We need a remote-controlled demolition machine for a rental firm that clears old buildings from the inside. It is a small tracked carrier with an arm and a two-jaw concrete crusher, and the operator stands well clear with a radio control box (bought separately, not your job). Renters will be rough with it: dust, water, falling rubble, and people who never read the grease chart. We expect to build about 150 a year. It sits towards the premium end, so lasting matters more than the last bit of cost, but don't gold-plate it.

It's for the 500 kg class, counted without the tool. Complete with crusher and oil it has to stay under 700 kg for old floors and goods lifts, and it must drive through a 650 mm door opening. It runs off an ordinary site socket: 400 V three-phase, 16 A, red five-pin IEC 60309. I want 2 km/h on the flat and a 20° ramp. From one standing place it should work ahead and to both sides, reach at least 2.2 m from the centre it turns about, and hold 25 kg of rubble in the jaws at full reach without tipping.

The crusher has to take 200 mm concrete walls and give at least 75 kN at the tips, whether the jaws are open or nearly shut. The points that bite must change with hand tools in the yard. There has to be a stop button on the machine as well as the one on the radio, and both must work even if the controller's processor hangs. Crews will crane it up a building on one hook, so give it a proper place for that.

---

**Load cases**

Four cases size the machine: 25 kg in the jaws at full reach to the side; a jaw stalled on concrete; a 20° ramp; and the whole machine on one hook. With 26 l of oil (23 kg) it comes to about 603 kg.

**1. Narrow through the door, wide at work**

A 650 mm door puts the tipping line of a bare tracked machine 325 mm from its middle at best. With the arm out sideways at 2.5 m, I estimate the empty machine's centre of mass 450 mm out. Arm and tool weigh some 185 kg; drawing all of that in by 300 mm, to the 2.2 m asked, still leaves it near 360 mm. It would fall over unloaded.

So four legs fold down and lift the tracks 30 mm. Their pads stand 140 + 420 = 560 mm from the middle. Each leg has a 40 mm cylinder: 22.6 kN on a 69 mm lever, over 420 mm, lifts 3.7 kN. Four give 15 kN against a weight of 5.9 kN.

**2. The heavy things stay low and still**

Motor, pump, tank and cooler sit on the chassis; only the turret slews, with the arm, its valves and the work lamp. Slewing the power pack too would raise the turret and swing its bulk over the tracks. The tank is the space under the rear part of the deck plus a sump in the hull, 18 l in all, with the pump hanging in the oil.

Turning ±122.5° covers ahead and both sides, so the hoses cross in a loop over the hood. Endless turning would need a rotary union for oil and contacts for the valve wiring, which the brief doesn't ask for.

**3. Three arms, with two cylinders on the turret**

The arms are 485, 710 and 580 mm long. Two arms of the same total would be about 890 mm each, and would put an upright shoulder at 1420 mm instead of 1015, awkward in low rooms.

The rear cylinder swings arm 1; the front one pushes arm 2 directly from the turret. Arm 2 so keeps roughly its slope while arm 1 swings, and both cylinders stand low.

| Axis | Needed | Available |
|---|---|---|
| Arm 1 | 3040 Nm, estimate | 3700 |
| Arm 2 | 2490 Nm, estimate | 4500 |
| Arm 3 | 1410 Nm, estimate | 2000 |
| Tool tilt | 617 Nm, estimate | 1200 |
| Slew, floor 10° out of level | (603 × 0.45 + 25 × 2.5) × 9.81 × sin 10° = 570 Nm | 850 |
| Tracks, 20° ramp | 603 × 9.81 × sin 20° = 2.0 kN | 2 × 230 / 0.103 = 4.5 kN |

The arm cylinders' figures hold near mid-stroke. Their levers shorten towards the ends of travel, so lifting there is to be tested. The slewing ring sees about 3.3 kNm of tilt and is rated 9. Arms are welded boxes of 5 and 6 mm S355. Their pivots are 25 mm pins of hard-chromed 42CrMo4 in PTFE-lined bushes; the largest arm cylinder's 43 kN puts 40 MPa on a pair. A flat on each pin's head lies against a welded stop, so the pin turns in its bushes and doesn't wear the plates. Plain bronze would run dry, since renters won't grease it. An O-ring round each bush's flange keeps the dust out. The jaws' bushes and the slewing ring are greased in the yard before each hire; that this lasts through it is to be tested.

**4. A hard bite from a 16 A socket**

A 5.5 kW motor, rated 11 A, turns an 8 cm³ pump for 22 l/min. At 125 bar the pump takes 17.7 Nm, or 5.4 kW. The main lines and the valve use up about 15 bar of that, so the jaws' valve section stops at 110 bar. An intensifier of 3.2 to 1 raises that to 350 bar behind an 80 mm piston: 176 kN.

Without it, 75 kN at the nearly shut tips would need a 133 mm bore. With its walls that cylinder wouldn't go into the 136 mm between the crusher's side plates, and its weight would hang at the end of the arm.

The cylinder's lever is 105 mm with the jaws shut and 177 mm wide open, which gives 87 and 136 kN at the tips before friction. The main relief stays at 180 bar for short peaks of the arm; these load the motor to 1.4 times its rating, and the overload relay ends a long stall.

**5. Jaws that are strong but light**

A wide-open tip bite puts 176 + 136 = 312 kN on a jaw's pivot. On a 60 × 50 mm steel bush that is 104 MPa. A bite deep in the throat gives up to 408 kN, or 136 MPa, against 150 allowed. The jaws are 50 mm wear steel of 450 HB, pocketed from the rear to a 4 mm floor. Left solid, the pair would weigh about 26 kg more, as much as the whole payload. Straight 15 mm ties join the pivots, so the yellow side plates carry none of the bite. Crossed timing links make both jaws close alike. Each hardened tip comes off with two M10 screws.

The crusher is turned by hand against a friction ring; a motor there would add weight where it costs most. To keep hands off the jaws, a 20 mm steel bar, 660 long, plugs 60 mm deep into the end of its head block. Against about 35 Nm of friction it takes 35 / 0.65 = 54 N, 650 mm from the axis. The bar comes loose with the machine and is used with a stop pressed.

**6. Stopping without the processor**

Both stops act on a two-channel safety relay that cuts the valves' supply and the contactor. A phase-sequence relay keeps the pump from starting backwards. Load-holding valves on the cylinders and a disc brake on the slew hold the arm when power goes.

**7. What 150 a year pays for**

- Chassis, turret and arms: laser-cut, folded and welded sheet. Castings would need patterns for each piece. Plates locate on bosses and webs.
- Ring seats and pin bores are machined after welding, because welding moves them.
- Legs: formed in a U die, since they are too deep for the press brake.
- Hood: vacuum-formed ASA, which needs only a simple tool; the shape has draft and generous radii.
- Pins, rollers and axles: turned; the arm's and legs' pins are also hard-chromed and ground.
- Bought: cylinders, hydraulic motors, pump, valves, slewing ring, rubber tracks, switchgear.

**8. Hoses and cables**

The main pressure hoses are DN10 and the main returns DN12, with bends of at least 75 and 90 mm. Six hoses climb arm 1 in a spiral guard, and a steel roof covers the couplings on arm 2. Each cable has its own gland into the electrical box, and none faces up.

**Assembly**

1. Weld, leak-test the tank, machine, paint, press in bushes and put on their seals.
2. Fit drive valves, travel motors, wheels and tracks; tension the tracks through the beams' windows.
3. Pin on the legs; bolt on slew motor and ring.
4. Fit pump, motor, cooler, filter, electrical box and rear panel; lay the hoses and cables between them and under the deck, then fit hood, guard and deck cover.
5. Bolt on the turret; pin on the arms in order.
6. Build the crusher on the bench and pin it on.
7. Lay the hoses and cables of turret, arm and crusher, fill, bleed and test.

For service the guard tips back and the hood lifts off. The hose bundle's tie must be cut first and renewed afterwards.

**Check against the brief**

- 650 mm door: met, 576 mm over guard and cable ties, legs folded and crusher turned lengthways.
- Under 700 kg: met, 603 kg. Without the crusher it is about 518, a little over the nominal 500 of its class; the buyer must say whether that will do.
- Reach 2.2 m: met, 2.5 m.
- Ahead and both sides: met, ±122.5°.
- 25 kg at full reach: to be tested on a level floor, where I estimate tipping at 34 kg to the side; missed on a floor 10° out of level.
- 200 mm walls: opening met, 248 mm between the teeth at their closest; breaking such a wall is to be tested.
- 75 kN at the tips: 87 kN shut at the middle of the teeth and 78 at their outer ends, before friction. Greased pins at 0.1 take (254 × 30 + 176 × 20) × 0.1 = 1110 of 18500 Nm: missed at the ends with 73, to be tested at the middle with 82. The cylinder needs a longer lever.
- 2 km/h: met, 0.648 m a turn at 1 turn/s = 2.3 km/h.
- 20° ramp: pull met; balance on the ramp to be tested. The travel motors creep there when parked, and need brakes.
- 16 A supply: met in steady work, 11 + 1 = 12 A; the peaks at 180 bar to be tested on a site breaker. The direct start, about 7 × 11 = 77 A, can trip one of type B; a soft starter has to be worked out.
- Stops and tips: met by layout: the controller's processor doesn't lie between stops and relay, and a hexagon key frees the tips.
- One hook: an eye at the top of arm 1 sees 12 kN / 540 mm² = 22 MPa mean tension at twice the weight, and by estimate about 100 where the ring bends; hanging level to be tested. Missed until doublers keep arm 1 below yield.
- Price level: not costed; to be priced before release.
- Dust, water, rubble: dust missed at the upper pins of the legs' cylinders, which need seals; the rest not shown. The electrical box needs a spray test, and the plastic hood, open beside its single hoop, a steel cover.

**Weak spots**

- The crusher, at 85 kg, uses up most of the stability. With 25 kg at full reach the centre of mass lies 560 − 532 = 28 mm inside the pads, so on the slew case's 10° floor it tips: the legs must reach further out, at a cost in lift and folded height. How far, and the leg's shape with it, has to be worked out. The model below has neither these legs nor the doublers and seals that the next two points ask for; all of them must be in it before release.
- With the slew stalled and the tool held close in, arm 1's slot and shoulder and arm 3's hose hole may yield locally. Their fatigue life is untested. Since the machine hangs from arm 1, doublers must keep these places below yield, at some cost in weight, and pass a fatigue test; that need is missed until their shape and thickness are worked out.
- The upper pins of the legs' cylinders turn in PTFE-lined bushes without dust seals, so that need is missed there. Room for seals at the brackets' 10 mm plates has to be worked out.
- The track tensioner has no recoil spring, so a trapped stone loads the frame. A spring at its yoke must be added.
- The motor's length varies by maker and must be checked on ordering.
- Nothing keeps the arm in while the legs are folded, so a renter can tip the machine. Switches on the legs must block it.
- Stalled bites put up to 690 MPa on the ties' bores and 820 on the timing links', below the 1200 of yield; their fatigue life has to be worked out.

design.py (build123d, millimetres) builds the pieces and their assembly, and ends with product, the parts list, where each made piece names the folder of its shop programs. Its other words: bodies: what moves as one, the first standing still; joins: how the copies of a body hold; joints: a tree, each at 0 in the pose drawn; stops: copies that meet at the end of a range; loops: pins that close a linkage; couples: gears, screws, belts and cables; cables: drawn only; order: each copy with the way it comes from, and how far; show: about six seconds of the product at work; carries: the load of its use; yearly: how many are made in a year; spec: the ratings, loads, sizes and flows of such a product; drives: what moves each axis; tools: tool points with their payload. Part 1 of 6:

FILE: design.py
"""Remote-controlled demolition machine, 500 kg class, with a two-jaw concrete crusher.

x points forward along the tracks, y to the machine's left, z up. Plates and arms are drawn in their side view (X, Y), with their width along Z.
"""

import math
from functools import cache

from build123d import *


def turned(point, angle):
    c, s = math.cos(math.radians(angle)), math.sin(math.radians(angle))
    return (point[0] * c - point[1] * s, point[0] * s + point[1] * c)


def beyond(origin, angle, point):
    """A point of a link, from the link's pivot and slope."""
    x, y = turned(point, angle)
    return (origin[0] + x, origin[1] + y)


def heading(a, b):
    return math.degrees(math.atan2(b[1] - a[1], b[0] - a[0]))


def knee(a, b, first, second):
    """Slope of the first of two links that join a to b, bent to the left."""
    span = math.dist(a, b)
    return heading(a, b) + math.degrees(math.acos((span**2 + first**2 - second**2) / (2 * span * first)))


# Pivots: pins 25 e8 in PTFE-lined flanged bushes 25 x 28, in every boss and every cylinder's eye; they need no grease
# An O-ring round each bush's flange fills the gap of 2 to the fork; it is drawn squeezed, and 0.1 clear of the fork
# A cap, bolted to its end, keeps each pin in its fork; a flat on its head lies against a welded stop, so that it turns only in the bushes
# Bushes are sold oversize for seats H7, and drawn as they sit
PIN, PIN_PLAY, PIN_HEAD, PIN_HEAD_H, PIN_FLOAT, PIN_THREAD, CAP_T, LOCK_T = 25, 0.05, 32, 5, 0.6, 24, 4, 2
PIN_FLAT, PIN_STOP, PIN_STOP_L, PIN_STOP_GAP = 3, 6, 20, 0.3
GREASE_WAY, GREASE_CROSS, GREASE_AT, NIPPLE_THREAD = 5, 3, 35, 8
BUSH_OD, BUSH_L, BUSH_FLANGE, BUSH_T = 28, 21.5, 35, 1.5
DUST_SEAL_OD, DUST_SEAL_T = 40.4, 1.9
BOSS_D, BOSS_SHORT, BOSS_MID, BOSS_LONG = 45, 72, 88, 126

# Tracks
TRACK_Y, TRACK_W, TRACK_PITCH, TRACK_LINKS = 215, 130, 72, 28
WHEEL_X, WHEEL_Z, WHEEL_R, BELT_T, TREAD_H = 342, 155, 95, 16, 14
SPROCKET_TEETH, SPROCKET_T, SPROCKET_BORE = 9, 15, 45
HUB_Y, HUB_L, HUB_D = 189, 39, 55
ROLLER_R, ROLLER_XS, RIM_W, WHEEL_HUB = 55, (-115, 80), 24, 40
ROLLER_Z = WHEEL_Z - WHEEL_R + ROLLER_R
BEARING_BORE, BEARING_OD, BEARING_W, BEARING_PRESS = 20, 47, 14, 0.012  # ball bearing 6204 in seats m5 and N7
COLLAR_D, SPACER_WALL = 25, 2
BEAM_W, BEAM_T, BEAM_TOP, BEAM_LOW, BEAM_REAR, BEAM_ROOF, BEAM_NOSE = 100, 5, 200, 100, -222, 236, 382
YOKE_T, YOKE_BACK, BULKHEAD_X, BULKHEAD_T, AXLE_THREAD, AXLE_SHIM, WASHER_T = 10, 120, 164, 12, 24, 1, 5
YOKE_W, YOKE_H, YOKE_BEND = BEAM_W - 2 * (BEAM_T + AXLE_SHIM), 50, 15
WINDOW_X, WINDOW_L, WINDOW_H, WINDOW_SCREWS = 203, 50, 48, [(-38, 0), (38, 0)]  # for the spanner on the tensioner
DRIVE_STAY_X, DRIVE_STAY_H = 62, 64
DRIVE_PLATE_T, DRIVE_PILOT, DRIVE_PCD = 10, 100, 125  # wheel flange of the travel motor

# Chassis
TUB_W, TUB_T, TUB_END, TUB_LOW, TUB_TOP, FLOOR_T = 180, 8, 536, 90, 350, 10
TUB_IN = TUB_W - 2 * TUB_T
NOSE_TOP, NOSE_LOW, NOSE_KNEE, TUB_SHOULDER, TUB_CHIN = 273, 192, 508, 458, 400
TUB_WAY, TUB_SLOT, TUB_SLOT_L, TUB_SLOT_H, BRACKET_WAY_Z = (-475, 238), (184, 305), 140, 64, 238
CROSS_XS, CROSS_Z, CROSS_SIZE, CROSS_WALL = (-65, WINDOW_X), 155, 60, 5
DECK_W, DECK_T, DECK_Z, DECK_REAR, DECK_FRONT = 510, 5, 427, -480, 20
TANK_FRONT, TANK_WALL, TANK_FLOOR_T, MOTOR_RING_T = -154, 6, 4, 15  # the deck and the sump under it hold 18 l of the circuit's 26
SUMP_REAR, SUMP_STEP, SUMP_SHELF, SUMP_FRONT = -440, -275, 216, -18
COVER_W, COVER_T, COVER_Z, COVER_KNEE, COVER_NOSE, COVER_LOW, COVER_SLOPE = 510, 2, 420, 368, 458, 350, 18
COVER_SCREW_Y, COVER_SCREW_Z, BAR_T = 132, 363, 8
LATCH_XS, LATCH_Z = (0, 130), 378

# Legs; (y, z) seen from the front
LEG_X, LEG_W, LEG_T, LEG_BEND, LEG_DROP, LEG_FOLD = 580, 100, 4, 8, 36, 101
LEG_HINGE, LEG_ANCHOR, LEG_EYE = (140, 220), (143, 302), (337, 77)
LEG_BACK, LEG_BACK_FROM, LEG_BACK_TO = 116, 13, 450
PAD_H, PAD_REACH, SOLE_T, BRACKET_T, DOUBLER_T = 22, 420, 10, 10, 6
LEG_HEEL, LEG_TOE, LEG_LIP = (turned((reach, PAD_H - LEG_HINGE[1]), LEG_DROP) for reach in (298, PAD_REACH + 6, PAD_REACH + 35))
ANCHOR_FLAT = 18  # seat of the screw through the rod's eye and its pin

# Slewing ring and its drive
# Both rings sit in registers that are milled after welding, the lower one in one set-up with the motor's pilot bore
SLEW_X, SEAT_T, SEAT_D, SEAT_REGISTER, SEAT_DRAINS, GEAR_NIPPLES = 140, 20, 300, 5, [(100, 0), (-20, 100), (-20, -100)], [(0, -76), (0, 76)]
RING_OD, RING_RACE, RING_H, RING_RISE, RING_TOP = 290, 236, 45, 12, 60
RING_OUTER_PCD, RING_INNER_PCD, RING_SCREWS, REGISTER_PLAY = 268, 205, 12, 0.2
MODULE, RING_TEETH, PINION_TEETH, PINION_W, BACKLASH = 3, 57, 17, 34, 0.2
PINION_X = SLEW_X - MODULE * (RING_TEETH - PINION_TEETH) / 2
RING_Z = TUB_TOP + SEAT_T - SEAT_REGISTER
SLEW_STOP_R, SLEW_STOP_T, SLEW_STOP_L, SLEW_STOP_H = 147, 12, 40, 45  # one under the turret plate meets two on the ring's seat
SAE_PILOT, SAE_SCREWS = 82.55, [(0, -53.2), (0, 53.2)]  # SAE J744 A two-bolt flange
SHAFT, KEY_W, KEY_TOP, KEYWAY_TOP = 25, 8, 15.5, 15.8  # key DIN 6885 8 x 7

# Turret; (x, z) from the slew axis and the top of the turret plate
TURRET_D, TURRET_T, TURRET_REGISTER, DRUM_D, DRUM_WALL, DRUM_H = 336, 15, 3, 250, 6, 66
TURRET_Z = RING_Z + RING_TOP + TURRET_T - TURRET_REGISTER
CHEEK_T, CHEEK_OUT, CHEEK_TOP = 10, 112, 308
ARM1_FOOT, REACH_FOOT, LIFT_FOOT = (36, 93), (-100, 93), (150, 93)
APRON_T, APRON_ZS, APRON_ARC, APRON_FLAT, APRON_SCREW_Z, APRON_BEARINGS = 2, (44, 112), 92, 10, 55, (-130, -90, -50)
SHROUD_T, SHROUD_REAR, SHROUD_KNEE, SHROUD_OUT, SHROUD_SLOPE, SHROUD_SCREW_XS = 4, -84, 120, 186, 60, (0, 85)
POST_X, POST_T, POST_TOP, POST_SCREWS = 120, 4, 253, [(75, 160), (75, 215)]
LAMP_X, LAMP_Y, LAMP_GUARD_W, LAMP_GUARD_H = 80, 125, 112, 140

# Arms; each in its own frame, from its pivot along its length
ARM1_L, ARM1_SLOPE, ARM1_HORN = 485, 83.5, (492, 66)
ARM2_L, ARM2_SLOPE, ARM2_LIFT, ARM2_ANCHOR = 710, -4.5, (160, -68), (254, -70)
ARM3_L, ARM3_SLOPE, ARM3_HORN, ARM3_ANCHOR, ARM3_ROCKER = 580, -1.5, (105, -101), (44, 88), (529, -29)
ARM3_WAY = (52, -22)
ARM3_WEB_L, ARM3_BACK_L, ARM3_NOTCH_L, ARM3_NOTCH_W, ARM3_WEB_SLOPE = 445, 500, 68, 28, -2
ARM1_WEB_L, ARM1_SLOT, ARM_STOP, ARM_STOP_ALONG = 456, (423, 0), 16, 54
ARM1_FRONT, ARM1_FRONT_BEND = [(6, -32.5), (420, -12), (454, 28)], 20
FORK_OUT, FORK_T, ARM2_OUT, ARM2_T, WEB_T = 88, 6, 72, 5, 6
ROCKER_L, ROCKER_EYE, ROCKER_T, LINK_L, LINK_T, LINK_OUT = 214, (145, 25), 10, 137, 15, 56
HOSE_CLAMP_AT, HOSE_PLATE_X, HOSE_OUT, HOSE_PLATE_RIM = (240, 8), 540, 30, 20
HOSE_FITTINGS = [(28, 0), (64, -22), (28, -44), (64, -66)]  # out from the arm, and up; staggered, they leave a spanner 15 between their flats
EYE_T, EYE_L, EYE_D = 15, 78, 40  # lifting eye
HOSE_CLAMP_SCREWS, HOSE_ROOF_T, ROD_GUARD_T, SLIDER_AT, SLIDER_T = [(-22, 0), (22, 0)], 4, 3, (-304, -12), 3
ARM1_RANGE, ARM2_RANGE, ARM3_RANGE, TILT_RANGE, SLEW_RANGE = [-44, 36], [-10, 100], [-95, 18], [-20, 125], [-122.5, 122.5]
ARM2_BACK = [(690, 37), (665, 39), (592, 22), (330, 42), (170, 45), (0, 35)]
ARM2_BELLY, ARM2_DRAIN_AT, ARM2_DRAIN_D = [(10, -30), (660, -30)], 25, 6
HOSE_SLOPE = heading(ARM2_BACK[3], ARM2_BACK[2])
HOSE_PLATE_TOP = turned((ARM2_BACK[3][0] - HOSE_PLATE_X, ARM2_BACK[3][1]), -HOSE_SLOPE)[1]
ARM2_RAISED = ARM2_SLOPE + ARM2_RANGE[1] - ARM1_SLOPE
ARM_STOP_SLOPE = ARM2_RAISED + heading(ARM2_BACK[-1], ARM2_BACK[-2])
ARM_STOP_AT = beyond(beyond((ARM1_L, 0), ARM2_RAISED, ARM2_BACK[-1]), ARM_STOP_SLOPE, (ARM_STOP_ALONG, ARM_STOP / 2))  # on arm 1, where the back of the raised arm 2 lies
EYE_AT = beyond(ARM_STOP_AT, ARM_STOP_SLOPE, (2 - ARM_STOP / 2, ARM_STOP / 2))

# Tool bracket and crusher; z up from the bracket's underside
TOOL_SLOPE, TOOL_TURN = 7.5, -3
TOOL_PIVOT, TOOL_LINK, TOOL_BASE_T, TOOL_CHEEK_OUT, RIB_T = (-65, 102), (49, 73), 12, 150, 8
ROTATOR_SCREWS = [(0, 88), (0, -88), (74, 44), (74, -44), (-74, 44), (-74, -44)]
ROTATOR_D, ROTATOR_H, ROTATOR_RECESS, ROTATOR_RECESS_H = 200, 91.8, 130, 26
SPINDLE_D, SPINDLE_PLAY, SPINDLE_FLANGE, SPINDLE_FLANGE_H, THRUST_T, SPINDLE_END = 90, 0.08, 128, 14, 3, -100  # 0.2 of end play between the thrust washers
SPINDLE_WELL, SPINDLE_WELL_H = 72, 27  # saves weight at the end of the arm
SPINDLE_BUSH, SPINDLE_BUSH_L, SEAL_ROOT, SEAL_W = 95, 12, 101, 4.2  # seal grooves ISO 7425-2
SEAL_ZS, OIL_ZS, OIL_ROOT, OIL_W, OIL_RELIEF, OIL_RAMP, OIL_Y = (-43, -59, -75), (-51, -67), 98, 6, 0.6, 2.2, 14
OIL_BORE, TOOL_HOSE_D = 7, 14  # the jaws' lines: fittings ISO 8434-1, size 10 L, and compact hoses DN8
PORT_ANGLE, PORT_FLAT, PORT_APART, PORT_DEPTH, BONDED_T, ELBOW_OUT, LONG_ELBOW_OUT, ELBOW_UP = 223, 96.5, 26, 18, 1.5, 28, 48, 38
OIL_WAYS, PORT_SEAL_D, PORT_SEAL_H = [(0, OIL_Y), (0, -OIL_Y)], 19, 1.6  # seats of O-rings 15 x 2
FRICTION_T, FRICTION_BORE, FRICTION_EAR, FRICTION_EAR_W, WAVE_T = 3, 104, 68, 10, 1.2
FLANGE_TOP = THRUST_T - ROTATOR_RECESS_H + SPINDLE_FLANGE_H
SPINDLE_SCREWS = [turned((34, 0), 22.5 + 45 * k) for k in range(8)]
BLOCK_TOP, BLOCK_H, BLOCK_W, BLOCK_L, BLOCK_SCREW_YS = -95, 35, 136, 236, (-96, -74, -52, -30, 30, 52, 74, 96)
TURN_SOCKET_D, TURN_SOCKET_L = 21, 60  # for the loose bar, 20 x 660, that turns the crusher by hand
SHIELD_Y, SHIELD_T, SHIELD_BAR, SHIELD_BAR_L, SHIELD_SCREW_XS, SHIELD_BAR_XS = -110, 3, 20, 80, (-28, 28), (-14, 14)
SIDE_T, SIDE_CRANK, SIDE_BEND, SIDE_LOW, THROAT_W = 10, (-330, -388), 20, -426, 72
TIE_T, TIE_EYE, TIE_TOP, TIE_WAIST, TIE_HOLLOW = 15, 62, -400, 42, 120
TIE_SCREWS = [(22 * k, (TIE_TOP + SIDE_LOW) / 2) for k in range(-3, 4)]
JAW_T, JAW_PIVOT, JAW_TAIL, JAW_RANGE = 50, (97, -465), (135, 142), [-14, 18]
TAIL_EYE, JAW_FLOOR, JAW_FILLET, POCKET_R = 38, 4, 2, 9
JAW_SHIM, JAW_RELIEF, JAW_THREAD, JAW_FLATS, JAW_HEAD, JAW_HEAD_H, UNDERCUT = 2.5, 4, 21, 55, 74, 10, 0.3
JAW_SHANK = -THROAT_W - 2 * TIE_T - JAW_SHIM
NIPPLE_WELL, NIPPLE_WELL_H, JAW_WELL_H, JAW_GREASE = 16, 11, 18, -THROAT_W / 2 - TIE_T - 16
# The stalled cylinder pushes the tails with 176 kN: 18500 N m with the jaws shut, 25000 as drawn and 31000 wide open.
# A pivot then carries 263 to 312 kN from a bite at the tips and up to 408 from one in the throat: 88 to 104, and 136 MPa on its bush.
JAW_PIN, JAW_BUSH, TAIL_PIN, TAIL_BUSH, FORK_W = 60, 68, 40, 44, 96
JAW_NUT, JAW_NUT_D, JAW_NUT_H, JAW_WASHER, JAW_WASHER_STEP, JAW_WASHER_T = 30, 50, 14, 76, 64, 10
TIMING_R, TIMING_ABOVE, TIMING_BELOW, TIMING_PIN, TIMING_SEAT, TIMING_PRESS, WIPER_W = 72, 26, 78, 30, 36, 0.04, 4
TIMING_EYE, TIMING_WAIST, TIMING_HOLLOW, TIMING_T, TIMING_GAP = 30, 17, 60, 10, JAW_T + 0.8
TIMING_HIGH, TIMING_LOW = turned((-TIMING_R, 0), -TIMING_ABOVE), turned((-TIMING_R, 0), TIMING_BELOW)
TIMING_ENDS = {"left jaw": (JAW_PIVOT[0] + TIMING_HIGH[0], JAW_PIVOT[1] + TIMING_HIGH[1]), "right jaw": (-JAW_PIVOT[0] - TIMING_LOW[0], JAW_PIVOT[1] + TIMING_LOW[1])}
TIMING_L = math.dist(*TIMING_ENDS.values())
TAIL_HEAD, TAIL_HEAD_H = 50, 12
TIP_AT, TIP_SLOPE, TIP_L, TIP_H, TIP_W, TIP_TOOTH, TIP_SCREWS = (-3, -223), 10, 90, 46, 70, 32, [(28, 0), (72, 0)]

# Cylinders: bore, rod, pin to pin closed, stroke, width of the foot eye and of the rod eye, place and bearing of the holding valve, barrel's end to pin when closed
# At 180 bar 55/30 pushes 43 kN and pulls 30, 50/30 35 and 23, 40/25 23 and 14.
# The strokes end the joints' ranges; but arm 2 meets a stop at the top, and a folded leg comes to rest on the tub.
REACH_RAM = (55, 30, 428, 170, 88, 60, 200, 0, 66)
LIFT_RAM = (55, 30, 384, 270, 88, 46, 190, -140, 34)
FOLD_RAM = (50, 30, 352, 240, 46, 60, 110, -120, 34)
TILT_RAM = (40, 25, 371, 225, 72, 88, 235, 170, 51)
LEG_RAM = (40, 25, 264, 120, 76, 67, 120, 0, 36)
EYE_R, RAM_NECK, RAM_BASE, PISTON_L = 21, 26, 10, 22

# Valve banks: five sections between two end plates
VALVE_SECTIONS, VALVE_PITCH, VALVE_H, VALVE_D, VALVE_END, VALVE_END_H, VALVE_FOOT_T, VALVE_FOOT_R = 5, 32, 64, 55, 40, 76, 12, 11
VALVE_END_X, MAIN_PORT_PITCH, COIL_D, COIL_L, COIL_PLUG_Y, COIL_PLUG_TOP = (VALVE_SECTIONS * VALVE_PITCH + VALVE_END) / 2, 40, 30, 46, 60, 56
VALVE_AT, DRIVE_VALVE_AT, VALVE_HOLES = (36, 196), (358, 230), [(s * VALVE_END_X, y) for s in (-1, 1) for y in (-48, 48)]

# Main lines: 22 l/min run at 5.1 m/s in the pressure hoses, DN10, and at 2.9 in the return hoses, DN12; together they lose about 3 bar in warm oil
PRESSURE_D, PRESSURE_BEND, RETURN_D, RETURN_BEND = 17, 75, 20, 90
MAIN_THREAD, MAIN_THREAD_L, MAIN_FLATS, MAIN_BORE, MAIN_STUD, MAIN_SHANK, MAIN_SEAT, LONG_SEAT = 22, 12, 27, 11, 14, 30, 20, 50  # fittings ISO 8434-1, size 15 L
NUT_GRIP, NUT_H, FERRULE_D, FERRULE_L, HOSE_END_L, BEND_OUT, BEND_L, TEE_LEG = 10, 17, 25, 30, 46, 26, 56, 28

# Hood and what it hides
HOOD_T, HOOD_HALF, HOOD_CHEEK, HOOD_EDGE, HOOD_DRAFT, HOOD_RIM, HOOD_FOOT, HOOD_GAP = 3.9, 224, 12, 55, 4, 16, 4, 1
HOOD_SIDE = [(398, 0), (362, 245, 170), (250, 363, 120)]  # from the rear edge of the deck
HOOD_SCREWS = [(372, -234), (372, 234)]
GUARD_D, GUARD_FOOT, GUARD_TOP, GUARD_BEND, GUARD_PLATE_T = 25, (-292, 362), (-345, 862), 60, 5
GUARD_SCREWS = [(-32, 26), (28, 26)]
STAY_FOOT, STAY_TOP, STAY_SCREW, SADDLE_Y = (-468, 392), (-388, 822), 18, -66
SADDLE_L, SADDLE_H, SADDLE_LIP, SADDLE_BEND, SLEEVE_D = 118, 50, 30, 12, 28
HOSE_TIE_X, HOSE_TIE_W, HOSE_TIE_T = 42, 7.6, 1.5
PANEL_T, PANEL_LOW, PANEL_SCREWS = 5, 362, [(y, 388) for y in (-190, -70, 70, 190)]
HOLDER_T, HOLDER_W, HOLDER_SCREW_ZS, HOLDER_TOP, HOLDER_BAR = 4, 48, (600, 690), 905, (-760, -520)
HOLDER_FOOT, HOLDER_BAR_H, HOLDER_WALL, PLUG_L, LEAD_D = (575, 715), 20, 2, 310, 11
HOLDER_BAR_Z = HOLDER_TOP + 6
LEAD_CLAMP_X, LEAD_CLAMP_H, LEAD_CLAMP_SCREWS, LEAD_TIE_XS, GUARD_TIES = -738, 14, [(0, -11), (0, 11)], (-580, -635), (300, 335)
LEAD_SADDLE, LEAD_SADDLE_T, LEAD_SADDLE_R, LEAD_SADDLE_DROP, PLUG_AT = (-826, -722), 3, 40, 50, (-840, 835)
RELIEF_EYE, HOLDER_EARTH = (-222, 880), (0, 645)
STOP_AT, RESET_AT, SWITCH_AT, SWITCH_SCREWS = (-150, 735), (-90, 735), (160, 620), [(x, y) for x in (-18, 18) for y in (-18, 18)]
SWITCH_W, SWITCH_H, SWITCH_DEEP, SWITCH_GLANDS = 80, 110, 70, (-19, 19)
VENT_W, VENT_PITCH = 8, 15  # too narrow for a finger
INLET_AT, INLET_D, INLET_PITCH, INLET_RISE, INLET_ROWS = (-322, 480), 12, 16, 14, (17, 16, 13)  # an arched field of holes in each flank
INLETS = [(INLET_AT[0] + (k - (count - 1) / 2) * INLET_PITCH, INLET_AT[1] + row * INLET_RISE) for row, count in enumerate(INLET_ROWS) for k in range(count)]
MOTOR_X, MOTOR_FLANGE, MOTOR_PCD, MOTOR_SPIGOT, MOTOR_D, MOTOR_L = -346, 250, 215, 180, 220, 315  # IEC 112 B5, in the increased-output build: the plain 112M gives only 4 kW, and a 132S has no room under the hood
BELL_D, BELL_L, BELL_FLANGE_T, PUMP_PILOT, PUMP_HOLES = 150, 110, 12, 36.5, (96, 71.4)  # group 2 pump flange
COOLER_AT, FILTER_AT, DRAIN_X = (-444, -152), (-285, -165), -150
HATCH_AT, HATCH_L, HATCH_W, HATCH_RIM, HATCH_T, GASKET_T, GASKET_SET = (-346, 178), 148, 56, 19, 12, 3, 2.5
HATCH_SCREWS = [(x, y) for x in (-74, 0, 74) for y in (-38, 38)] + [(-112, 0), (112, 0)]
LEVEL_AT, FILLER_AT, OUTLET_AT = (-74, 0), (-22, 0), (36, 0)  # on the tank's cover
FILTER_SCREWS, COOLER_SCREWS = [(-50, 0), (50, 0)], [(76, -36), (76, 10)]
DECK_EARTH, PANEL_EARTH, LID_EARTH = (-200, 208), (208, 500), (70, 60)
BUNDLE_FEET, DECK_UNIONS, LOOM_WAY = [(-44, -210), (-44, -168)], [(-128, 182), (-128, -182)], (-42, -132)  # pressure, then return
LOOM_WAY_D, ARM3_WAY_D = 14, 38
FLANGE_SEAL, FLANGE_CORD, FLANGE_GROOVE_W, FLANGE_GROOVE_H = 45, 3, 4.1, 2.3  # O-rings under pump and filter
STRAP_FOOT, STRAP_TOP, MAINS_WAY, MAINS_NOTCH = (-24, 366), (-158, 486), (-150, 444), (16, 100, 24)

# Electrical box; (y, z) from the middle of its back, and depths from there. It stands over the motor's flange, and its lid leans with the hood
BOX_X, BOX_RISE, BOX_W, BOX_H, BOX_D, BOX_T, LID_SLOPE = -233, 26, 310, 192, 120, 2, 9
LID_H, LID_SCREW_YS, LID_SCREW_Z = 195, (-66, 66), -10
BOX_FOOT_X, BOX_FOOT_YS, BOX_FOOT_L, BOX_FOOT_T, BOX_FOOT_SCREWS = -184, (146, 182), 64, 4, [(-14, 170), (14, 170)]
# Each cable has a gland of its own, and none faces up
MAINS_GLANDS = {"lead": (135, 72), "motor": (103, 72)}  # in the back
LOOM_GLANDS, LOOM_GLAND_DEPTH = {"turret": -126, "drive": -90}, 110  # in the floor
SIDE_GLANDS = {"level": (-18, 32), "cooler": (-48, 32), "filter": (-78, 32), "stop": (-48, 66), "reset": (-78, 66)}  # height and depth in the right wall
LOOM_WAYS = [LOOM_WAY, *[(BOX_X + LOOM_GLAND_DEPTH, y) for y in LOOM_GLANDS.values()]]
BOARD_AT, BOARD_L, BOARD_W, BOARD_T, BOARD_HOLES = (-100, 0), 180, 90, 1.6, [(x, y) for x in (-85, 0, 85) for y in (-40, 40)]
BOARD_PLUG_XS, BOARD_PLUG_Y, STANDOFF_H, TERMINAL_H = (-65, -15, 35), 10, 10, 10  # plugs of the turret loom, the drive loom and the tank's leads
BOARD_SOCKETS = {"supply": (68, -37), "receiver": (77, -8), "contactor": (14, BOARD_PLUG_Y), "safety relay": (50, -22)}
LUG_T, LUG_L, LUG_H, TOOTHED_T, EARTH_NUT_H = 0.8, 11, 8, 0.7, 5.2
EARTH_AT, RADIO_AT, ANTENNA_AT, GEAR_HOLES = (68, 60), (30, 68), (-70, 50), [(0, -25), (0, 25)]
PARTITION_AT, PARTITION_L, PARTITION_D, PARTITION_T = (-16, -11), 140, 94, 2.5  # it carries the power supply, and parts the mains from the board
RAIL_AT, RAIL_L, RAIL_W, RAIL_H, RAIL_SEAT, RAIL_SCREWS = (70, -16), 160, 35, 7.5, 6, [(-20, 0), (64, 0)]  # top-hat rail EN 60715
# Width, length, depth and poles; 25 or more are left free in front of every row of terminals
SWITCHGEAR = {"Mains breaker": (54, 82, 68, 3), "Control breaker": (18, 82, 68, 2), "Phase relay": (17.5, 90, 65, 2), "Contactor": (45, 124, 95, 3), "Safety relay": (22.5, 99, 114, 3), "Radio receiver": (46, 76, 30, 3)}
ON_RAIL, ENTRY_H = {"Mains breaker": (53, 0), "Control breaker": (16.5, 0), "Phase relay": (-2, 0), "Contactor": (-34, 16), "Safety relay": (-68.5, 0)}, 20

# Fasteners: pitch, clearance hole; head across, head height, key
PITCH = {3: 0.5, 4: 0.7, 5: 0.8, 6: 1, 8: 1.25, 10: 1.5, 12: 1.75}
CLEAR = {3: 3.4, 4: 4.5, 5: 5.5, 6: 6.6, 8: 9, 10: 11, 12: 13.5}
HEADS = {
    "ISO4017": {6: (10, 4, 0), 8: (13, 5.3, 0), 10: (16, 6.4, 0), 12: (18, 7.5, 0)},
    "ISO4762": {3: (5.5, 3, 2.5), 6: (10, 6, 5), 8: (13, 8, 6), 10: (16, 10, 8), 12: (18, 12, 10)},
    "ISO7380": {3: (5.7, 1.65, 2), 4: (7.6, 2.2, 2.5), 5: (9.5, 2.75, 3), 6: (10.5, 3.3, 4), 8: (14, 4.4, 5), 10: (17.5, 5.5, 6)},
}

# Grease nipple DIN 71412 A, M6
GREASE_NIPPLE_D = 6  # thread, major diameter
GREASE_NIPPLE_DEEP = 5.5  # length of the thread
GREASE_NIPPLE_AF = 7  # hexagon, across flats
GREASE_NIPPLE_BODY = 3  # height of the hexagon
GREASE_NIPPLE_ANGLE = 0  # the head's lean from the thread's axis
GREASE_NIPPLE_Z = 3  # height at which the head's axis leaves the thread's
GREASE_NIPPLE_OUT = 0  # along the head's axis to its foot
GREASE_NIPPLE_HEAD = 6.5  # diameter of the head's bead, which the coupler grips

# Enclosed power supply 24 V 150 W
SUPPLY_L = 159  # length
SUPPLY_W = 97  # width
SUPPLY_H = 30  # height
SUPPLY_HOLES = [[-58.5, -38.5], [-58.5, 38.5], [58.5, -38.5], [58.5, 38.5]]  # threaded holes in the base, x and y
SUPPLY_THREAD = 3  # their thread
SUPPLY_SCREW_IN = 2  # how deep a screw may enter the base
SUPPLY_ENDS = 7  # screw terminals
SUPPLY_PITCH = 9.5  # terminals, centre to centre
SUPPLY_STEP = 17  # length of the terminals' end
SUPPLY_VENTS = [16, 10]  # ventilation holes along and across
SUPPLY_VENT_X = -8.5  # middle of the ventilation holes
SUPPLY_FAN = []  # fan diameter; none if it cools by itself

BASE = (Align.CENTER, Align.CENTER, Align.MIN)
HANG = (Align.CENTER, Align.CENTER, Align.MAX)


# ---------------------------------------------------------------- sketches and features


def wrapped(circles):
    """An outline drawn anticlockwise round circles (x, y, r); a negative r is a hollow, (x, y) a sharp corner."""
    circles = [(*c, 0)[:3] for c in circles]
    ways = [heading(a, b) - math.degrees(math.asin((b[2] - a[2]) / math.dist(a[:2], b[:2]))) for a, b in zip(circles, circles[1:] + circles[:1])]
    touch = lambda c, way: beyond(c, way, (0, -c[2]))
    with BuildSketch() as sketch:
        with BuildLine():
            for k, c in enumerate(circles):
                if c[2]:
                    sweep = (ways[k] - ways[k - 1]) % math.copysign(360, c[2])
                    ThreePointArc(touch(c, ways[k - 1]), touch(c, ways[k - 1] + sweep / 2), touch(c, ways[k]))
                Line(touch(c, ways[k]), touch(circles[(k + 1) % len(circles)], ways[k]))
        make_face()
    return sketch.sketch


def corner_turn(a, b, c):
    return (heading(b, c) - heading(a, b) + 180) % 360 - 180


def rounded(corners):
    """A polygon whose corners (x, y, r) are rounded."""
    circles = []
    for k, c in enumerate(corners):
        turn = corner_turn(corners[k - 1], c, corners[(k + 1) % len(corners)])
        r = math.copysign((*c, 0)[2], turn)
        circles.append((*beyond(c, heading(corners[k - 1], c), (-r * math.tan(math.radians(turn / 2)), r)), r))
    return wrapped(circles)


def both_sides(half):
    """The corners of a symmetric outline from its right half."""
    return half + [(-c[0], *c[1:]) for c in reversed(half)]


def holes(d, places, on=Plane.XY, depth=None):
    """Holes square to a plane: right through, or so deep below it."""
    with Locations(*[on.location * Pos(*place) for place in places]):
        Cylinder(d / 2, depth or 1200, align=HANG if depth else Align.CENTER, mode=Mode.SUBTRACT)


def rod(d, start, end, places=((0, 0),), on=Plane.XY, mode=Mode.ADD):
    with Locations(*[on.location * Pos(*place, (start + end) / 2) for place in places]):
        Cylinder(d / 2, abs(end - start), mode=mode)


def block(xs, ys, zs, mode=Mode.ADD):
    with Locations(tuple(sum(span) / 2 for span in (xs, ys, zs))):
        Box(*(abs(b - a) for a, b in (xs, ys, zs)), mode=mode)


def hexagon(flats, start, end, mode=Mode.ADD, on=Plane.XY):
    extrude(on.offset(start) * rounded([turned((flats / math.sqrt(3), 0), 60 * k) for k in range(6)]), end - start, mode=mode)


def spin(profile, mode=Mode.ADD):
    """Revolves corners (radius, z) about Z."""
    revolve(Plane.XZ * rounded(profile), Axis.Z, mode=mode)


def sleeve(bore, outside, start, end, edge):
    """A ring with its four edges chamfered."""
    a, b = bore / 2, outside / 2
    spin([(a + edge, start), (b - edge, start), (b, start + edge), (b, end - edge), (b - edge, end), (a + edge, end), (a, end - edge), (a, start + edge)])


def strip(line, t, bend, width):
    """A bent strip, its metal to the left of the line."""
    near, far = [], []
    for k, point in enumerate(line):
        turn = corner_turn(*line[k - 1 : k + 2]) if 0 < k < len(line) - 1 else 0
        way = heading(line[k - 1], point) if k else heading(point, line[1])
        near.append((*point, (bend + t * (turn > 0)) * bool(turn)))
        far.append((*beyond(point, way, (-t * math.tan(math.radians(turn / 2)), t)), (bend + t * (turn < 0)) * bool(turn)))
    extrude(rounded(near + far[::-1]), width / 2, both=True)


def channel(start, end, top, width, t, bend, wall):
    """A folded channel: its web lies at Y = top from X = start to end, and two walls of the given outline hang from it."""
    low, half = top - t - bend, width / 2
    section = rounded([(-half, low - 0.5), (t - half, low - 0.5), (t - half, top - t, bend), (half - t, top - t, bend), (half - t, low - 0.5), (half, low - 0.5), (half, top, bend + t), (-half, top, bend + t)])
    section = section.split(Plane.XZ.offset(-low), Keep.BOTTOM)
    extrude(Plane((end, 0, 0), (0, 0, 1), (-1, 0, 0)) * section, end - start, dir=(-1, 0, 0))
    for z in (-half, half - t):
        extrude(Plane.XY.offset(z) * wall, t)


def flange(a, b, angle, outline, t, bend, on=Plane.XY):
    """Folds a flange up (or down, if the angle is negative) from the edge a-b of a sheet that lies to its left. The outline stands on the middle of the fold. Gives the flange's plane."""
    edge = on.location * Pos((a[0] + b[0]) / 2, (a[1] + b[1]) / 2) * Rot(0, 0, heading(b, a))
    centre, half = (t + bend if angle > 0 else -bend), math.dist(a, b) / 2
    section = edge * (Plane.XZ * rounded([(-half, 0), (half, 0), (half, t), (-half, t)]))
    revolve(section, Axis((edge * Pos(0, 0, centre)).position, Plane(edge).x_dir * angle), abs(angle))
    plane = Plane(edge * Pos(0, 0, centre) * Rot(angle, 0, 0) * Pos(0, 0, -centre))
    extrude(plane * outline, t, dir=plane.z_dir)
    return plane


def tab(width, height, r=0):
    return rounded(both_sides([(width / 2, 0), (width / 2, height, r)]))


def slots(length, width, places, on=Plane.XY, angle=0, depth=600):
    with BuildSketch(on) as sketch:
        with Locations(*places):
            SlotOverall(length, width, rotation=angle)
    extrude(sketch.sketch, depth, both=True, mode=Mode.SUBTRACT)


def circle_of(diameter, count, start=0):
    return [turned((diameter / 2, 0), start + 360 * k / count) for k in range(count)]


def around(centre, offsets):
    return [(centre[0] + x, centre[1] + y) for x, y in offsets]


def gear(teeth, root, tip, thinning):
    """Involute teeth, 20 degrees, the first on +X; the round that the hob leaves at the root isn't drawn"""
    pitch = MODULE * teeth / 2
    base = pitch * math.cos(math.radians(20))
    involute = lambda r: math.tan(math.acos(base / max(r, base))) - math.acos(base / max(r, base))
    half = lambda r: math.degrees((math.pi * MODULE / 2 - thinning) / (2 * pitch) + involute(pitch) - involute(r))
    radii = [max(root, base) + (tip - max(root, base)) * f for f in (0, 0.1, 0.3, 0.6, 1)]
    with BuildSketch() as sketch:
        with BuildLine():
            for k in range(teeth):
                rise, fall = ([turned((r, 0), 360 * k / teeth + side * half(r)) for r in [root, *radii]] for side in (-1, 1))
                for flank in (rise, fall):
                    Spline(*flank[1:])
                    if root < base:
                        Line(flank[0], flank[1])
                RadiusArc(rise[-1], fall[-1], -tip)
                RadiusArc(fall[0], turned(rise[0], 360 / teeth), -root)
        make_face()
    return sketch.sketch


# ---------------------------------------------------------------- chassis


def make_tub_side():
    with BuildPart() as side:
        extrude(rounded(both_sides([(TUB_CHIN, TUB_LOW, 16), (TUB_END, NOSE_LOW), (TUB_END, NOSE_TOP), (NOSE_KNEE + 10, NOSE_TOP, 10), (TUB_SHOULDER, TUB_TOP)])), TUB_T)
        holes(DRIVE_PILOT + 4, [(-WHEEL_X, WHEEL_Z)])
        holes(44, [TUB_WAY])  # hoses to the rear legs
        slots(TUB_SLOT_L, TUB_SLOT_H, [TUB_SLOT])  # hoses of the drive valves
        holes(CLEAR[8], around(DRIVE_VALVE_AT, VALVE_HOLES))
        with BuildSketch():
            with Locations(*[(x, CROSS_Z) for x in CROSS_XS]):
                RectangleRounded(CROSS_SIZE + 0.4, CROSS_SIZE + 0.4, 10)
        extrude(amount=TUB_T, mode=Mode.SUBTRACT)
    return side.part


def make_tub_floor():
    with BuildPart() as floor:
        strip([(-TUB_END, NOSE_LOW), (-TUB_CHIN, TUB_LOW), (TUB_CHIN, TUB_LOW), (TUB_END, NOSE_LOW)], FLOOR_T, 10, TUB_IN)
        with BuildSketch(Plane.XZ):
            with Locations((PINION_X, 0)):
                RectangleRounded(110, 140, 30)  # the slew motor goes in here
        extrude(amount=-TUB_TOP, mode=Mode.SUBTRACT)
        holes(14, [(DRAIN_X, 0)], Plane.XZ)
    return floor.part


def make_nose_plate():
    knee_at, top = (NOSE_KNEE - 20, NOSE_TOP), (TUB_SHOULDER - 8, 338)
    with BuildPart() as nose:
        strip([(TUB_END, NOSE_TOP), knee_at, top], DECK_T, 8, TUB_IN)
        slope = heading(knee_at, top)
        slots(76, 36, [(0, 0)], Plane((*beyond(knee_at, slope, (46, 0)), 0), (0, 0, 1), (*turned((0, 1), slope), 0)), depth=6)
    return nose.part


def make_cross_tube():
    with BuildPart() as tube:
        with BuildSketch():
            RectangleRounded(CROSS_SIZE, CROSS_SIZE, 10)
            RectangleRounded(CROSS_SIZE - 2 * CROSS_WALL, CROSS_SIZE - 2 * CROSS_WALL, 10 - CROSS_WALL, mode=Mode.SUBTRACT)
        extrude(amount=TRACK_Y - BEAM_W / 2, both=True)
    return tube.part


def make_sump_back():
    with BuildPart() as wall:
        strip([(SUMP_REAR, TUB_TOP), (SUMP_REAR, SUMP_SHELF), (SUMP_STEP, SUMP_SHELF), (SUMP_STEP, TUB_LOW + FLOOR_T)], TANK_FLOOR_T, 5, TUB_IN)
    return wall.part


def make_sump_front():
    with BuildPart() as wall:
        extrude(tab(TUB_IN, TUB_TOP - TUB_LOW - FLOOR_T), TANK_WALL)
    return wall.part


def make_ring_seat():
    with BuildPart() as seat:
        ears = [turned((SLEW_STOP_R + SLEW_STOP_T / 2, along), SLEW_RANGE[1]) for along in (SLEW_STOP_L / 2, 1.5 * SLEW_STOP_L)]
        half = [(0, 0, SEAT_D / 2), *[(*ear, 14) for ear in ears]]
        extrude(wrapped(half + [half[0]] + [(x, -y, r) for x, y, r in half[:0:-1]]), SEAT_T)
        holes(10, circle_of(RING_OUTER_PCD, RING_SCREWS))
        spin([(RING_RACE / 2 - 2, SEAT_T), (RING_RACE / 2 - 2, SEAT_T - SEAT_REGISTER), ((RING_OD + REGISTER_PLAY) / 2, SEAT_T - SEAT_REGISTER), ((RING_OD + REGISTER_PLAY) / 2, SEAT_T)], Mode.SUBTRACT)
        holes(SAE_PILOT + 0.05, [(PINION_X - SLEW_X, 0)])
        holes(12, around((PINION_X - SLEW_X, 0), SAE_SCREWS))
        holes(CLEAR[8], SEAT_DRAINS)  # let out water and spent grease
    return seat.part


def make_slew_stop():
    with BuildPart() as stop:
        extrude(tab(SLEW_STOP_L, SLEW_STOP_H), SLEW_STOP_T)
    return stop.part


def make_drive_stay():
    """Two of them tie each drive plate to the tub against the track's pull"""
    with BuildPart() as stay:
        extrude(tab(TRACK_Y - BEAM_W / 2 - DRIVE_PLATE_T - TUB_W / 2, DRIVE_STAY_H), TUB_T)
    return stay.part


def make_cover_rest():
    """Carries the rear end of the deck cover"""
    with BuildPart() as rest:
        extrude(rounded([(-40, -28, 4), (70, -28, 4), (70, 0, 4), (4, 0, 2), (4, -6, 2), (-40, -6, 4)]), DECK_T)
    return rest.part


def make_tank_floor():
    half = DECK_W / 2 - DECK_T
    with BuildPart() as floor:
        side = [(DECK_REAR, -half), (TANK_FRONT, -half), (TANK_FRONT, -TUB_W / 2 - 8, 10), (SLEW_X - SEAT_D / 2, -TUB_W / 2 - 8)]
        extrude(rounded(side + [(c[0], -c[1], *c[2:]) for c in reversed(side)]), TANK_FLOOR_T)
        with BuildSketch():
            with Locations(((SUMP_REAR + TANK_FRONT) / 2, 0)):
                RectangleRounded(TANK_FRONT - SUMP_REAR - 20, TUB_IN - 6, 20)  # open to the sump
        extrude(amount=TANK_FLOOR_T, mode=Mode.SUBTRACT)
    return floor.part


def tank_wall():
    return Pos(0, TUB_TOP + TANK_FLOOR_T) * tab(DECK_W - 2 * DECK_T, DECK_Z - DECK_T - TUB_TOP - TANK_FLOOR_T, 6)


def make_tank_back():
    with BuildPart() as wall:
        extrude(tank_wall(), TANK_WALL)
        holes(CLEAR[8], PANEL_SCREWS)
    return wall.part


def make_tank_front():
    with BuildPart() as wall:
        extrude(tank_wall(), TANK_WALL)
    return wall.part


BOX_SCREWS = [(BOX_FOOT_X + x, s * y) for x, y in BOX_FOOT_SCREWS for s in (-1, 1)]
DECK_SCREWS = [*around((DECK_REAR, 0), HOOD_SCREWS), *BOX_SCREWS, *around(FILTER_AT, FILTER_SCREWS), *around(COOLER_AT, COOLER_SCREWS), *around(HATCH_AT, HATCH_SCREWS), DECK_EARTH]
SKIRT_SCREWS = around(GUARD_FOOT, GUARD_SCREWS) + [beyond(STAY_FOOT, heading(STAY_FOOT, STAY_TOP), (STAY_SCREW - 8, 0))]

def make_deck():
    half, skirt = DECK_W / 2 - DECK_T - 6, DECK_Z - TUB_TOP - DECK_T - 6
    with BuildPart() as deck:
        block((DECK_REAR, DECK_FRONT), (-half, half), (0, DECK_T))
        flange((DECK_REAR, -half), (DECK_FRONT, -half), -90, tab(DECK_FRONT - DECK_REAR, skirt), DECK_T, 6)
        flange((DECK_FRONT, half), (DECK_REAR, half), -90, tab(DECK_FRONT - DECK_REAR, skirt), DECK_T, 6)
        holes(TURRET_D + 10, [(SLEW_X, 0)])
        holes(BELL_D + 6, [(MOTOR_X, 0)])
        holes(CLEAR[12], around((MOTOR_X, 0), circle_of(MOTOR_PCD, 4, 45)))
        holes(20.5, [FILTER_AT])
        slots(HATCH_L + HATCH_W, HATCH_W, [HATCH_AT])
        holes(MAIN_THREAD + 0.5, BUNDLE_FEET + DECK_UNIONS)
        holes(LOOM_WAY_D, LOOM_WAYS)
        holes(CLEAR[6], DECK_SCREWS)
        skirts = Plane((0, 0, DECK_T - DECK_Z), (1, 0, 0), (0, -1, 0))
        holes(CLEAR[8], SKIRT_SCREWS, skirts)
        holes(5, [(LATCH_XS[0], LATCH_Z), STRAP_FOOT], skirts)
    return deck.part


def hatch_plate(t):
    extrude(wrapped([(s * HATCH_L / 2, 0, HATCH_W / 2 + HATCH_RIM) for s in (-1, 1)]), t)
    holes(CLEAR[6], HATCH_SCREWS)


def make_tank_cover():
    """The tank is cleaned through its opening; the pump's hose is drawn out of it and tightened to the cover in the open"""
    with BuildPart() as cover:
        hatch_plate(HATCH_T)
        holes(20, [LEVEL_AT, FILLER_AT])
        holes(MAIN_THREAD, [OUTLET_AT])
    return cover.part


def make_tank_gasket():
    with BuildPart() as gasket:
        hatch_plate(GASKET_T)
        slots(HATCH_L + HATCH_W, HATCH_W, [(0, 0)])
    return gasket.part


def make_motor_ring():
    with BuildPart() as ring:
        Cylinder(MOTOR_FLANGE / 2, MOTOR_RING_T, align=BASE)
        holes(BELL_D + 20, [(0, 0)])
        holes(CLEAR[12], circle_of(MOTOR_PCD, 4, 45))
    return ring.part


def make_cover_bar():
    with BuildPart() as bar:
        extrude(tab(2 * COVER_SCREW_Y + 30, 26, 4), BAR_T)
        holes(8, [(s * COVER_SCREW_Y, COVER_SCREW_Z - TUB_TOP) for s in (-1, 1)])
    return bar.part


def make_deck_cover():
    t, bend, rear = COVER_T, 3, DECK_FRONT + 2
    half, skirt = COVER_W / 2 - t - bend, COVER_Z - COVER_LOW - t - bend
    sine, cosine = math.sin(math.radians(COVER_SLOPE)), math.cos(math.radians(COVER_SLOPE))
    slope = (COVER_NOSE - COVER_KNEE - t - bend) / cosine
    narrow = half - slope * sine
    with BuildPart() as cover:
        block((rear, COVER_KNEE), (-half, half), (0, t))
        for s in (-1, 1):
            ends = [(rear, s * half), (COVER_KNEE - 3, s * half)][::-s]
            length = COVER_KNEE - 3 - rear
            wall = flange(*ends, -90, tab(length, skirt), t, bend)
            edge = [(s * length / 2, 3), (s * length / 2, skirt)][::s]
            high = (skirt - 3) / 2
            flange(*edge, -COVER_SLOPE, rounded([(-s * high, 0), (s * high, 0), (s * high, 2), (s * (high + 5.6), 2), (s * (high + 5.4 - slope * sine), slope + 3), (-s * high, slope + 3)]), t, bend, wall)
        top = flange((COVER_KNEE, -half), (COVER_KNEE, half), -COVER_SLOPE, rounded(both_sides([(half, 0), (half, 2), (half + 0.8, 2), (narrow + 2, slope - 1), (narrow, slope)])), t, bend)
        flange((narrow, slope), (-narrow, slope), COVER_SLOPE - 90, tab(2 * narrow, skirt - slope * sine), t, bend, top)
        holes(TURRET_D - 8, [(SLEW_X, 0)])
        block((0, SLEW_X), (-RING_RACE / 2 - 3, RING_RACE / 2 + 3), (0, t), Mode.SUBTRACT)  # it slides off forward, past the slewing ring
        holes(CLEAR[8], [(s * COVER_SCREW_Y, COVER_SCREW_Z - COVER_Z + t) for s in (-1, 1)], Plane.YZ)
        holes(CLEAR[5], [(LATCH_XS[1], LATCH_Z - COVER_Z + t)], Plane.XZ)
    return cover.part


# ---------------------------------------------------------------- tracks


def make_track_beam():
    low = BEAM_TOP - BEAM_T - 6
    wall = rounded([(BEAM_REAR, low), (BEAM_REAR, BEAM_LOW, 10), (BEAM_NOSE, BEAM_LOW, 16), (BEAM_NOSE, BEAM_TOP - 4, 16), (BEAM_ROOF + 6, BEAM_TOP - 4), (BEAM_ROOF + 6, low - 4), (BEAM_ROOF, low - 4), (BEAM_ROOF, low)])
    with BuildPart() as beam:
        channel(BEAM_REAR, BEAM_ROOF, BEAM_TOP, BEAM_W, BEAM_T, 6, wall)
        holes(CLEAR[10], [(x, ROLLER_Z) for x in ROLLER_XS])
        slots(46, CLEAR[10], [(WHEEL_X - 7, WHEEL_Z)])  # the idler is drawn back to lay the track on
        with BuildSketch():
            with Locations((WINDOW_X, WHEEL_Z)):
                RectangleRounded(WINDOW_L, WINDOW_H, 6)
        extrude(amount=BEAM_W, both=True, mode=Mode.SUBTRACT)
        holes(5, around((WINDOW_X, WHEEL_Z), WINDOW_SCREWS))
    return beam.part


def make_beam_cover():
    with BuildPart() as cover:
        with BuildSketch():
            RectangleRounded(WINDOW_L + 42, WINDOW_H + 8, 6)
        extrude(amount=COVER_T)
        holes(CLEAR[5], WINDOW_SCREWS)
    return cover.part


def make_drive_plate():
    with BuildPart() as plate:
        extrude(wrapped([(0, 0, 80), (180, -38, 10), (180, 18, 10)]), DRIVE_PLATE_T)
        holes(DRIVE_PILOT + 0.3, [(0, 0)])
        holes(10, circle_of(DRIVE_PCD, 4, 45))
    return plate.part


def make_bulkhead():
    with BuildPart() as plate:
        extrude(Pos(0, BEAM_LOW + 15 - WHEEL_Z) * tab(BEAM_W - 2 * BEAM_T, BEAM_TOP - BEAM_T - BEAM_LOW - 15, 8), BULKHEAD_T)
        holes(12, [(0, 0)])
    return plate.part


def make_idler_yoke():
    half, low = YOKE_H / 2, YOKE_BACK - YOKE_T - YOKE_BEND
    with BuildPart() as yoke:
        channel(-half, half, YOKE_BACK, YOKE_W, YOKE_T, YOKE_BEND, rounded(both_sides([(half, -half), (half, low)])))
        holes(CLEAR[10], [(0, 0)])
    return yoke.part


def wheel(radius):
    """A wheel whose rim runs between the track's guide horns, with two bearing seats."""
    seat, half, rim, shoulder = (BEARING_OD - BEARING_PRESS) / 2, WHEEL_HUB / 2, RIM_W / 2, WHEEL_HUB / 2 - BEARING_W
    side = [(radius, rim - 3), (radius - 3, rim), (35, rim), (35, half - 1), (34, half), (seat + 0.5, half), (seat, half - 0.5), (seat, shoulder), (seat - 3, shoulder)]
    spin(side + [(r, -z) for r, z in reversed(side)])


def make_idler():
    with BuildPart() as idler:
        wheel(WHEEL_R)
    return idler.part


def make_roller():
    with BuildPart() as roller:
        wheel(ROLLER_R)
    return roller.part


def axle(length):
    half, collar, r = length / 2, WHEEL_HUB / 2 - BEARING_W, (BEARING_BORE + BEARING_PRESS) / 2
    side = [(COLLAR_D / 2, collar), (r, collar), (r, half - 1), (r - 1, half), (0, half)]
    spin(side + [(x, -z) for x, z in reversed(side)])
    for end in (Plane.XY, Plane.YX):
        holes(10, [(0, 0)], end.offset(half), AXLE_THREAD)


def make_roller_axle():
    with BuildPart() as shaft:
        axle(YOKE_W)
    return shaft.part


def make_idler_axle():
    with BuildPart() as shaft:
        axle(YOKE_W - 2 * YOKE_T)
    return shaft.part


def axle_spacer(length):
    Cylinder(COLLAR_D / 2, (length - WHEEL_HUB) / 2, align=BASE)
    holes(COLLAR_D - 2 * SPACER_WALL, [(0, 0)])


def make_roller_spacer():
    with BuildPart() as spacer:
        axle_spacer(YOKE_W)
    return spacer.part


def make_idler_spacer():
    with BuildPart() as spacer:
        axle_spacer(YOKE_W - 2 * YOKE_T)
    return spacer.part


def make_sprocket():
    root, tip = WHEEL_R - 0.2, WHEEL_R + BELT_T - 2
    foot = (math.sqrt(root**2 - 12**2), 12)
    with BuildPart() as sprocket:
        with BuildSketch():
            Circle(root)
            with PolarLocations(0, SPROCKET_TEETH):
                Polygon((foot[0], -foot[1]), (tip, -5), (tip, 5), foot, align=None)
        extrude(amount=SPROCKET_T)
        holes(SPROCKET_BORE + 0.3, [(0, 0)])
        for k in range(6):
            extrude(Rot(0, 0, 60 * k) * wrapped([(48, 0, 10), (68, -13, 9), (68, 13, 9)]), SPROCKET_T, mode=Mode.SUBTRACT)
    return sprocket.part


def keyway(length):
    block((0, KEYWAY_TOP), (-KEY_W / 2, KEY_W / 2), (0, length), Mode.SUBTRACT)


def make_sprocket_hub():
    shoulder, bore = TRACK_Y - SPROCKET_T / 2 - HUB_Y, SHAFT / 2
    with BuildPart() as hub:
        spin([(bore + 0.5, 0), (HUB_D / 2 - 1, 0), (HUB_D / 2, 1), (HUB_D / 2, shoulder), (SPROCKET_BORE / 2, shoulder), (SPROCKET_BORE / 2, HUB_L - 1), (SPROCKET_BORE / 2 - 1, HUB_L), (bore + 0.5, HUB_L), (bore, HUB_L - 0.5), (bore, 0.5)])
        keyway(HUB_L)
    return hub.part


def make_shaft_washer():
    with BuildPart() as washer:
        Cylinder(19, WASHER_T, align=BASE)
        holes(CLEAR[8], [(0, 0)])
    return washer.part


# ---------------------------------------------------------------- legs


def make_leg_bracket():
    with BuildPart() as plate:
        extrude(wrapped(both_sides([(*LEG_HINGE, 36), (*LEG_ANCHOR, 22), (72, NOSE_TOP + 10, -10)])), BRACKET_T)
        holes(BOSS_D + 0.3, both_sides([LEG_HINGE]))
        holes(BUSH_OD, both_sides([LEG_ANCHOR]))
        holes(36, [(0, BRACKET_WAY_Z)])  # the inner plate's passes the hoses, the outer one's takes a lashing hook
    return plate.part


def make_bracket_saddle():
    with BuildPart() as plate:
        Box(BOSS_MID - 2 * BRACKET_T, 140, DECK_T, align=BASE)
        holes(12, [(0, 0)])  # drain
    return plate.part


def make_leg():
    low = LEG_BACK - LEG_T - LEG_BEND
    heel = beyond(LEG_HEEL, LEG_DROP, (3.5, 16))
    with BuildPart() as leg:
        channel(LEG_BACK_FROM, LEG_BACK_TO, LEG_BACK, LEG_W, LEG_T, LEG_BEND, wrapped([(0, 0, 44), (*heel, 16), LEG_TOE, (LEG_BACK_TO, low), (LEG_BACK_FROM, low), (-2, 76, -31)]))
        holes(PIN, [(0, 0), LEG_EYE])
    return leg.part


def make_leg_sole():
    with BuildPart() as sole:
        strip([(72, -31), LEG_HEEL, LEG_LIP], SOLE_T, 10, LEG_W - 2 * LEG_T)
        holes(10, [(0, 0)], Plane((*turned((PAD_REACH, PAD_H - LEG_HINGE[1]), LEG_DROP), 0), z_dir=(*turned((0, 1), LEG_DROP), 0)))
    return sole.part


def make_leg_doubler():
    with BuildPart() as ring:
        Cylinder(34, DOUBLER_T, align=BASE)
        holes(PIN, [(0, 0)])
    return ring.part


# ---------------------------------------------------------------- bosses and pins


def make_short_boss():
    with BuildPart() as boss:
        sleeve(BUSH_OD, BOSS_D, -BOSS_SHORT / 2, BOSS_SHORT / 2, 1)
    return boss.part


def make_boss():
    with BuildPart() as boss:
        sleeve(BUSH_OD, BOSS_D, -BOSS_MID / 2, BOSS_MID / 2, 1)
    return boss.part


def make_long_boss():
    with BuildPart() as boss:
        sleeve(BUSH_OD, BOSS_D, -BOSS_LONG / 2, BOSS_LONG / 2, 1)
    return boss.part


def grease_way(mouth, outlet):
    """A thread M6 for the nipple, a drilling along the axis, and a cross hole to the bush."""
    inward = math.copysign(1, outlet - mouth)
    tapped_to, floor = mouth + inward * NIPPLE_THREAD, outlet + inward * GREASE_CROSS
    spin([(0, mouth), (3, mouth), (3, tapped_to), (GREASE_WAY / 2, tapped_to), (GREASE_WAY / 2, floor), (0, floor + inward * 0.3 * GREASE_WAY)], Mode.SUBTRACT)
    rod(GREASE_CROSS, 0, JAW_PIN, [(outlet, 0)], Plane.ZX, Mode.SUBTRACT)


def headed_pin(grip, d=PIN, head=PIN_HEAD, head_h=PIN_HEAD_H, grease=None):
    """The head stands on z = 0. The shank is a little longer than the grip, so that the cap seats on it and doesn't bend the fork."""
    r, end = (d - PIN_PLAY) / 2, -PIN_FLOAT - grip
    spin([(0, end), (r - 1, end), (r, end + 1), (r, 0), (head / 2, 0), (head / 2, head_h - 1.5), (head / 2 - 1.5, head_h), (0, head_h)])
    rod(10, end, end + PIN_THREAD, mode=Mode.SUBTRACT)
    block((head / 2 - PIN_FLAT, head), (-head, head), (0, head_h), Mode.SUBTRACT)
    if grease:
        grease_way(head_h, -grease)


def make_pin_stop():
    with BuildPart() as stop:
        Box(PIN_STOP, PIN_STOP_L, PIN_STOP)
    return stop.part


def make_pin_doubler():
    with BuildPart() as ring:
        Cylinder(BOSS_D / 2, DOUBLER_T, align=BASE)
        holes(PIN, [(0, 0)])
    return ring.part


def make_belly_pin():
    with BuildPart() as pin:
        headed_pin(ARM2_OUT)
    return pin.part


def make_fork_pin():
    with BuildPart() as pin:
        headed_pin(FORK_OUT)
    return pin.part


def make_foot_pin():
    with BuildPart() as pin:
        headed_pin(LEG_W)
    return pin.part


def make_main_pin():
    with BuildPart() as pin:
        headed_pin(CHEEK_OUT)
    return pin.part


def make_tool_pin():
    with BuildPart() as pin:
        headed_pin(TOOL_CHEEK_OUT + 2 * DOUBLER_T)
    return pin.part


def make_tail_pin():
    with BuildPart() as pin:
        headed_pin(FORK_W, TAIL_PIN, TAIL_HEAD, TAIL_HEAD_H, GREASE_AT)
    return pin.part


def make_pin_cap():
    with BuildPart() as cap:
        Cylinder(PIN_HEAD / 2, CAP_T, align=BASE)
        holes(CLEAR[10], [(0, 0)])
    return cap.part


def make_tail_cap():
    with BuildPart() as cap:
        Cylinder(24, CAP_T, align=BASE)
        holes(CLEAR[10], [(0, 0)])
    return cap.part


def make_anchor_pin():
    """Flush at both ends, since the folded leg covers it; a screw right through it and the rod's eye holds it."""
    with BuildPart() as pin:
        Cylinder((PIN - PIN_PLAY) / 2, BOSS_MID)
        chamfer(pin.edges().filter_by(GeomType.CIRCLE), 1)
        holes(CLEAR[8], [(0, 0)], Plane.YZ)
    return pin.part


# ---------------------------------------------------------------- turret


def make_slew_pinion():
    pitch = MODULE * PINION_TEETH / 2
    with BuildPart() as pinion:
        extrude(gear(PINION_TEETH, pitch - 1.25 * MODULE, pitch + MODULE, BACKLASH), PINION_W)
        holes(SHAFT, [(0, 0)])
        chamfer([e for e in pinion.edges().filter_by(GeomType.CIRCLE) if e.radius < SHAFT / 2 + 1], 0.5)
        keyway(PINION_W)
    return pinion.part


def make_turret_plate():
    with BuildPart() as plate:
        Cylinder(TURRET_D / 2, TURRET_T, align=BASE)
        rod(RING_RACE + REGISTER_PLAY, 0, TURRET_REGISTER, mode=Mode.SUBTRACT)
        holes(CLEAR[10], circle_of(RING_INNER_PCD, RING_SCREWS, 15))
        holes(6, GEAR_NIPPLES)
    return plate.part


APRON_SCREWS = [Plane((*turned((DRUM_D / 2 + APRON_T, 0), a), APRON_SCREW_Z), (0, 0, 1), (*turned((1, 0), a), 0)) for a in APRON_BEARINGS]


def make_turret_drum():
    with BuildPart() as drum:
        Cylinder(DRUM_D / 2, DRUM_H, align=BASE)
        holes(DRUM_D - 2 * DRUM_WALL, [(0, 0)])
        for seat in APRON_SCREWS:
            holes(6, [(0, 0)], seat, 2 * DRUM_WALL)
    return drum.part
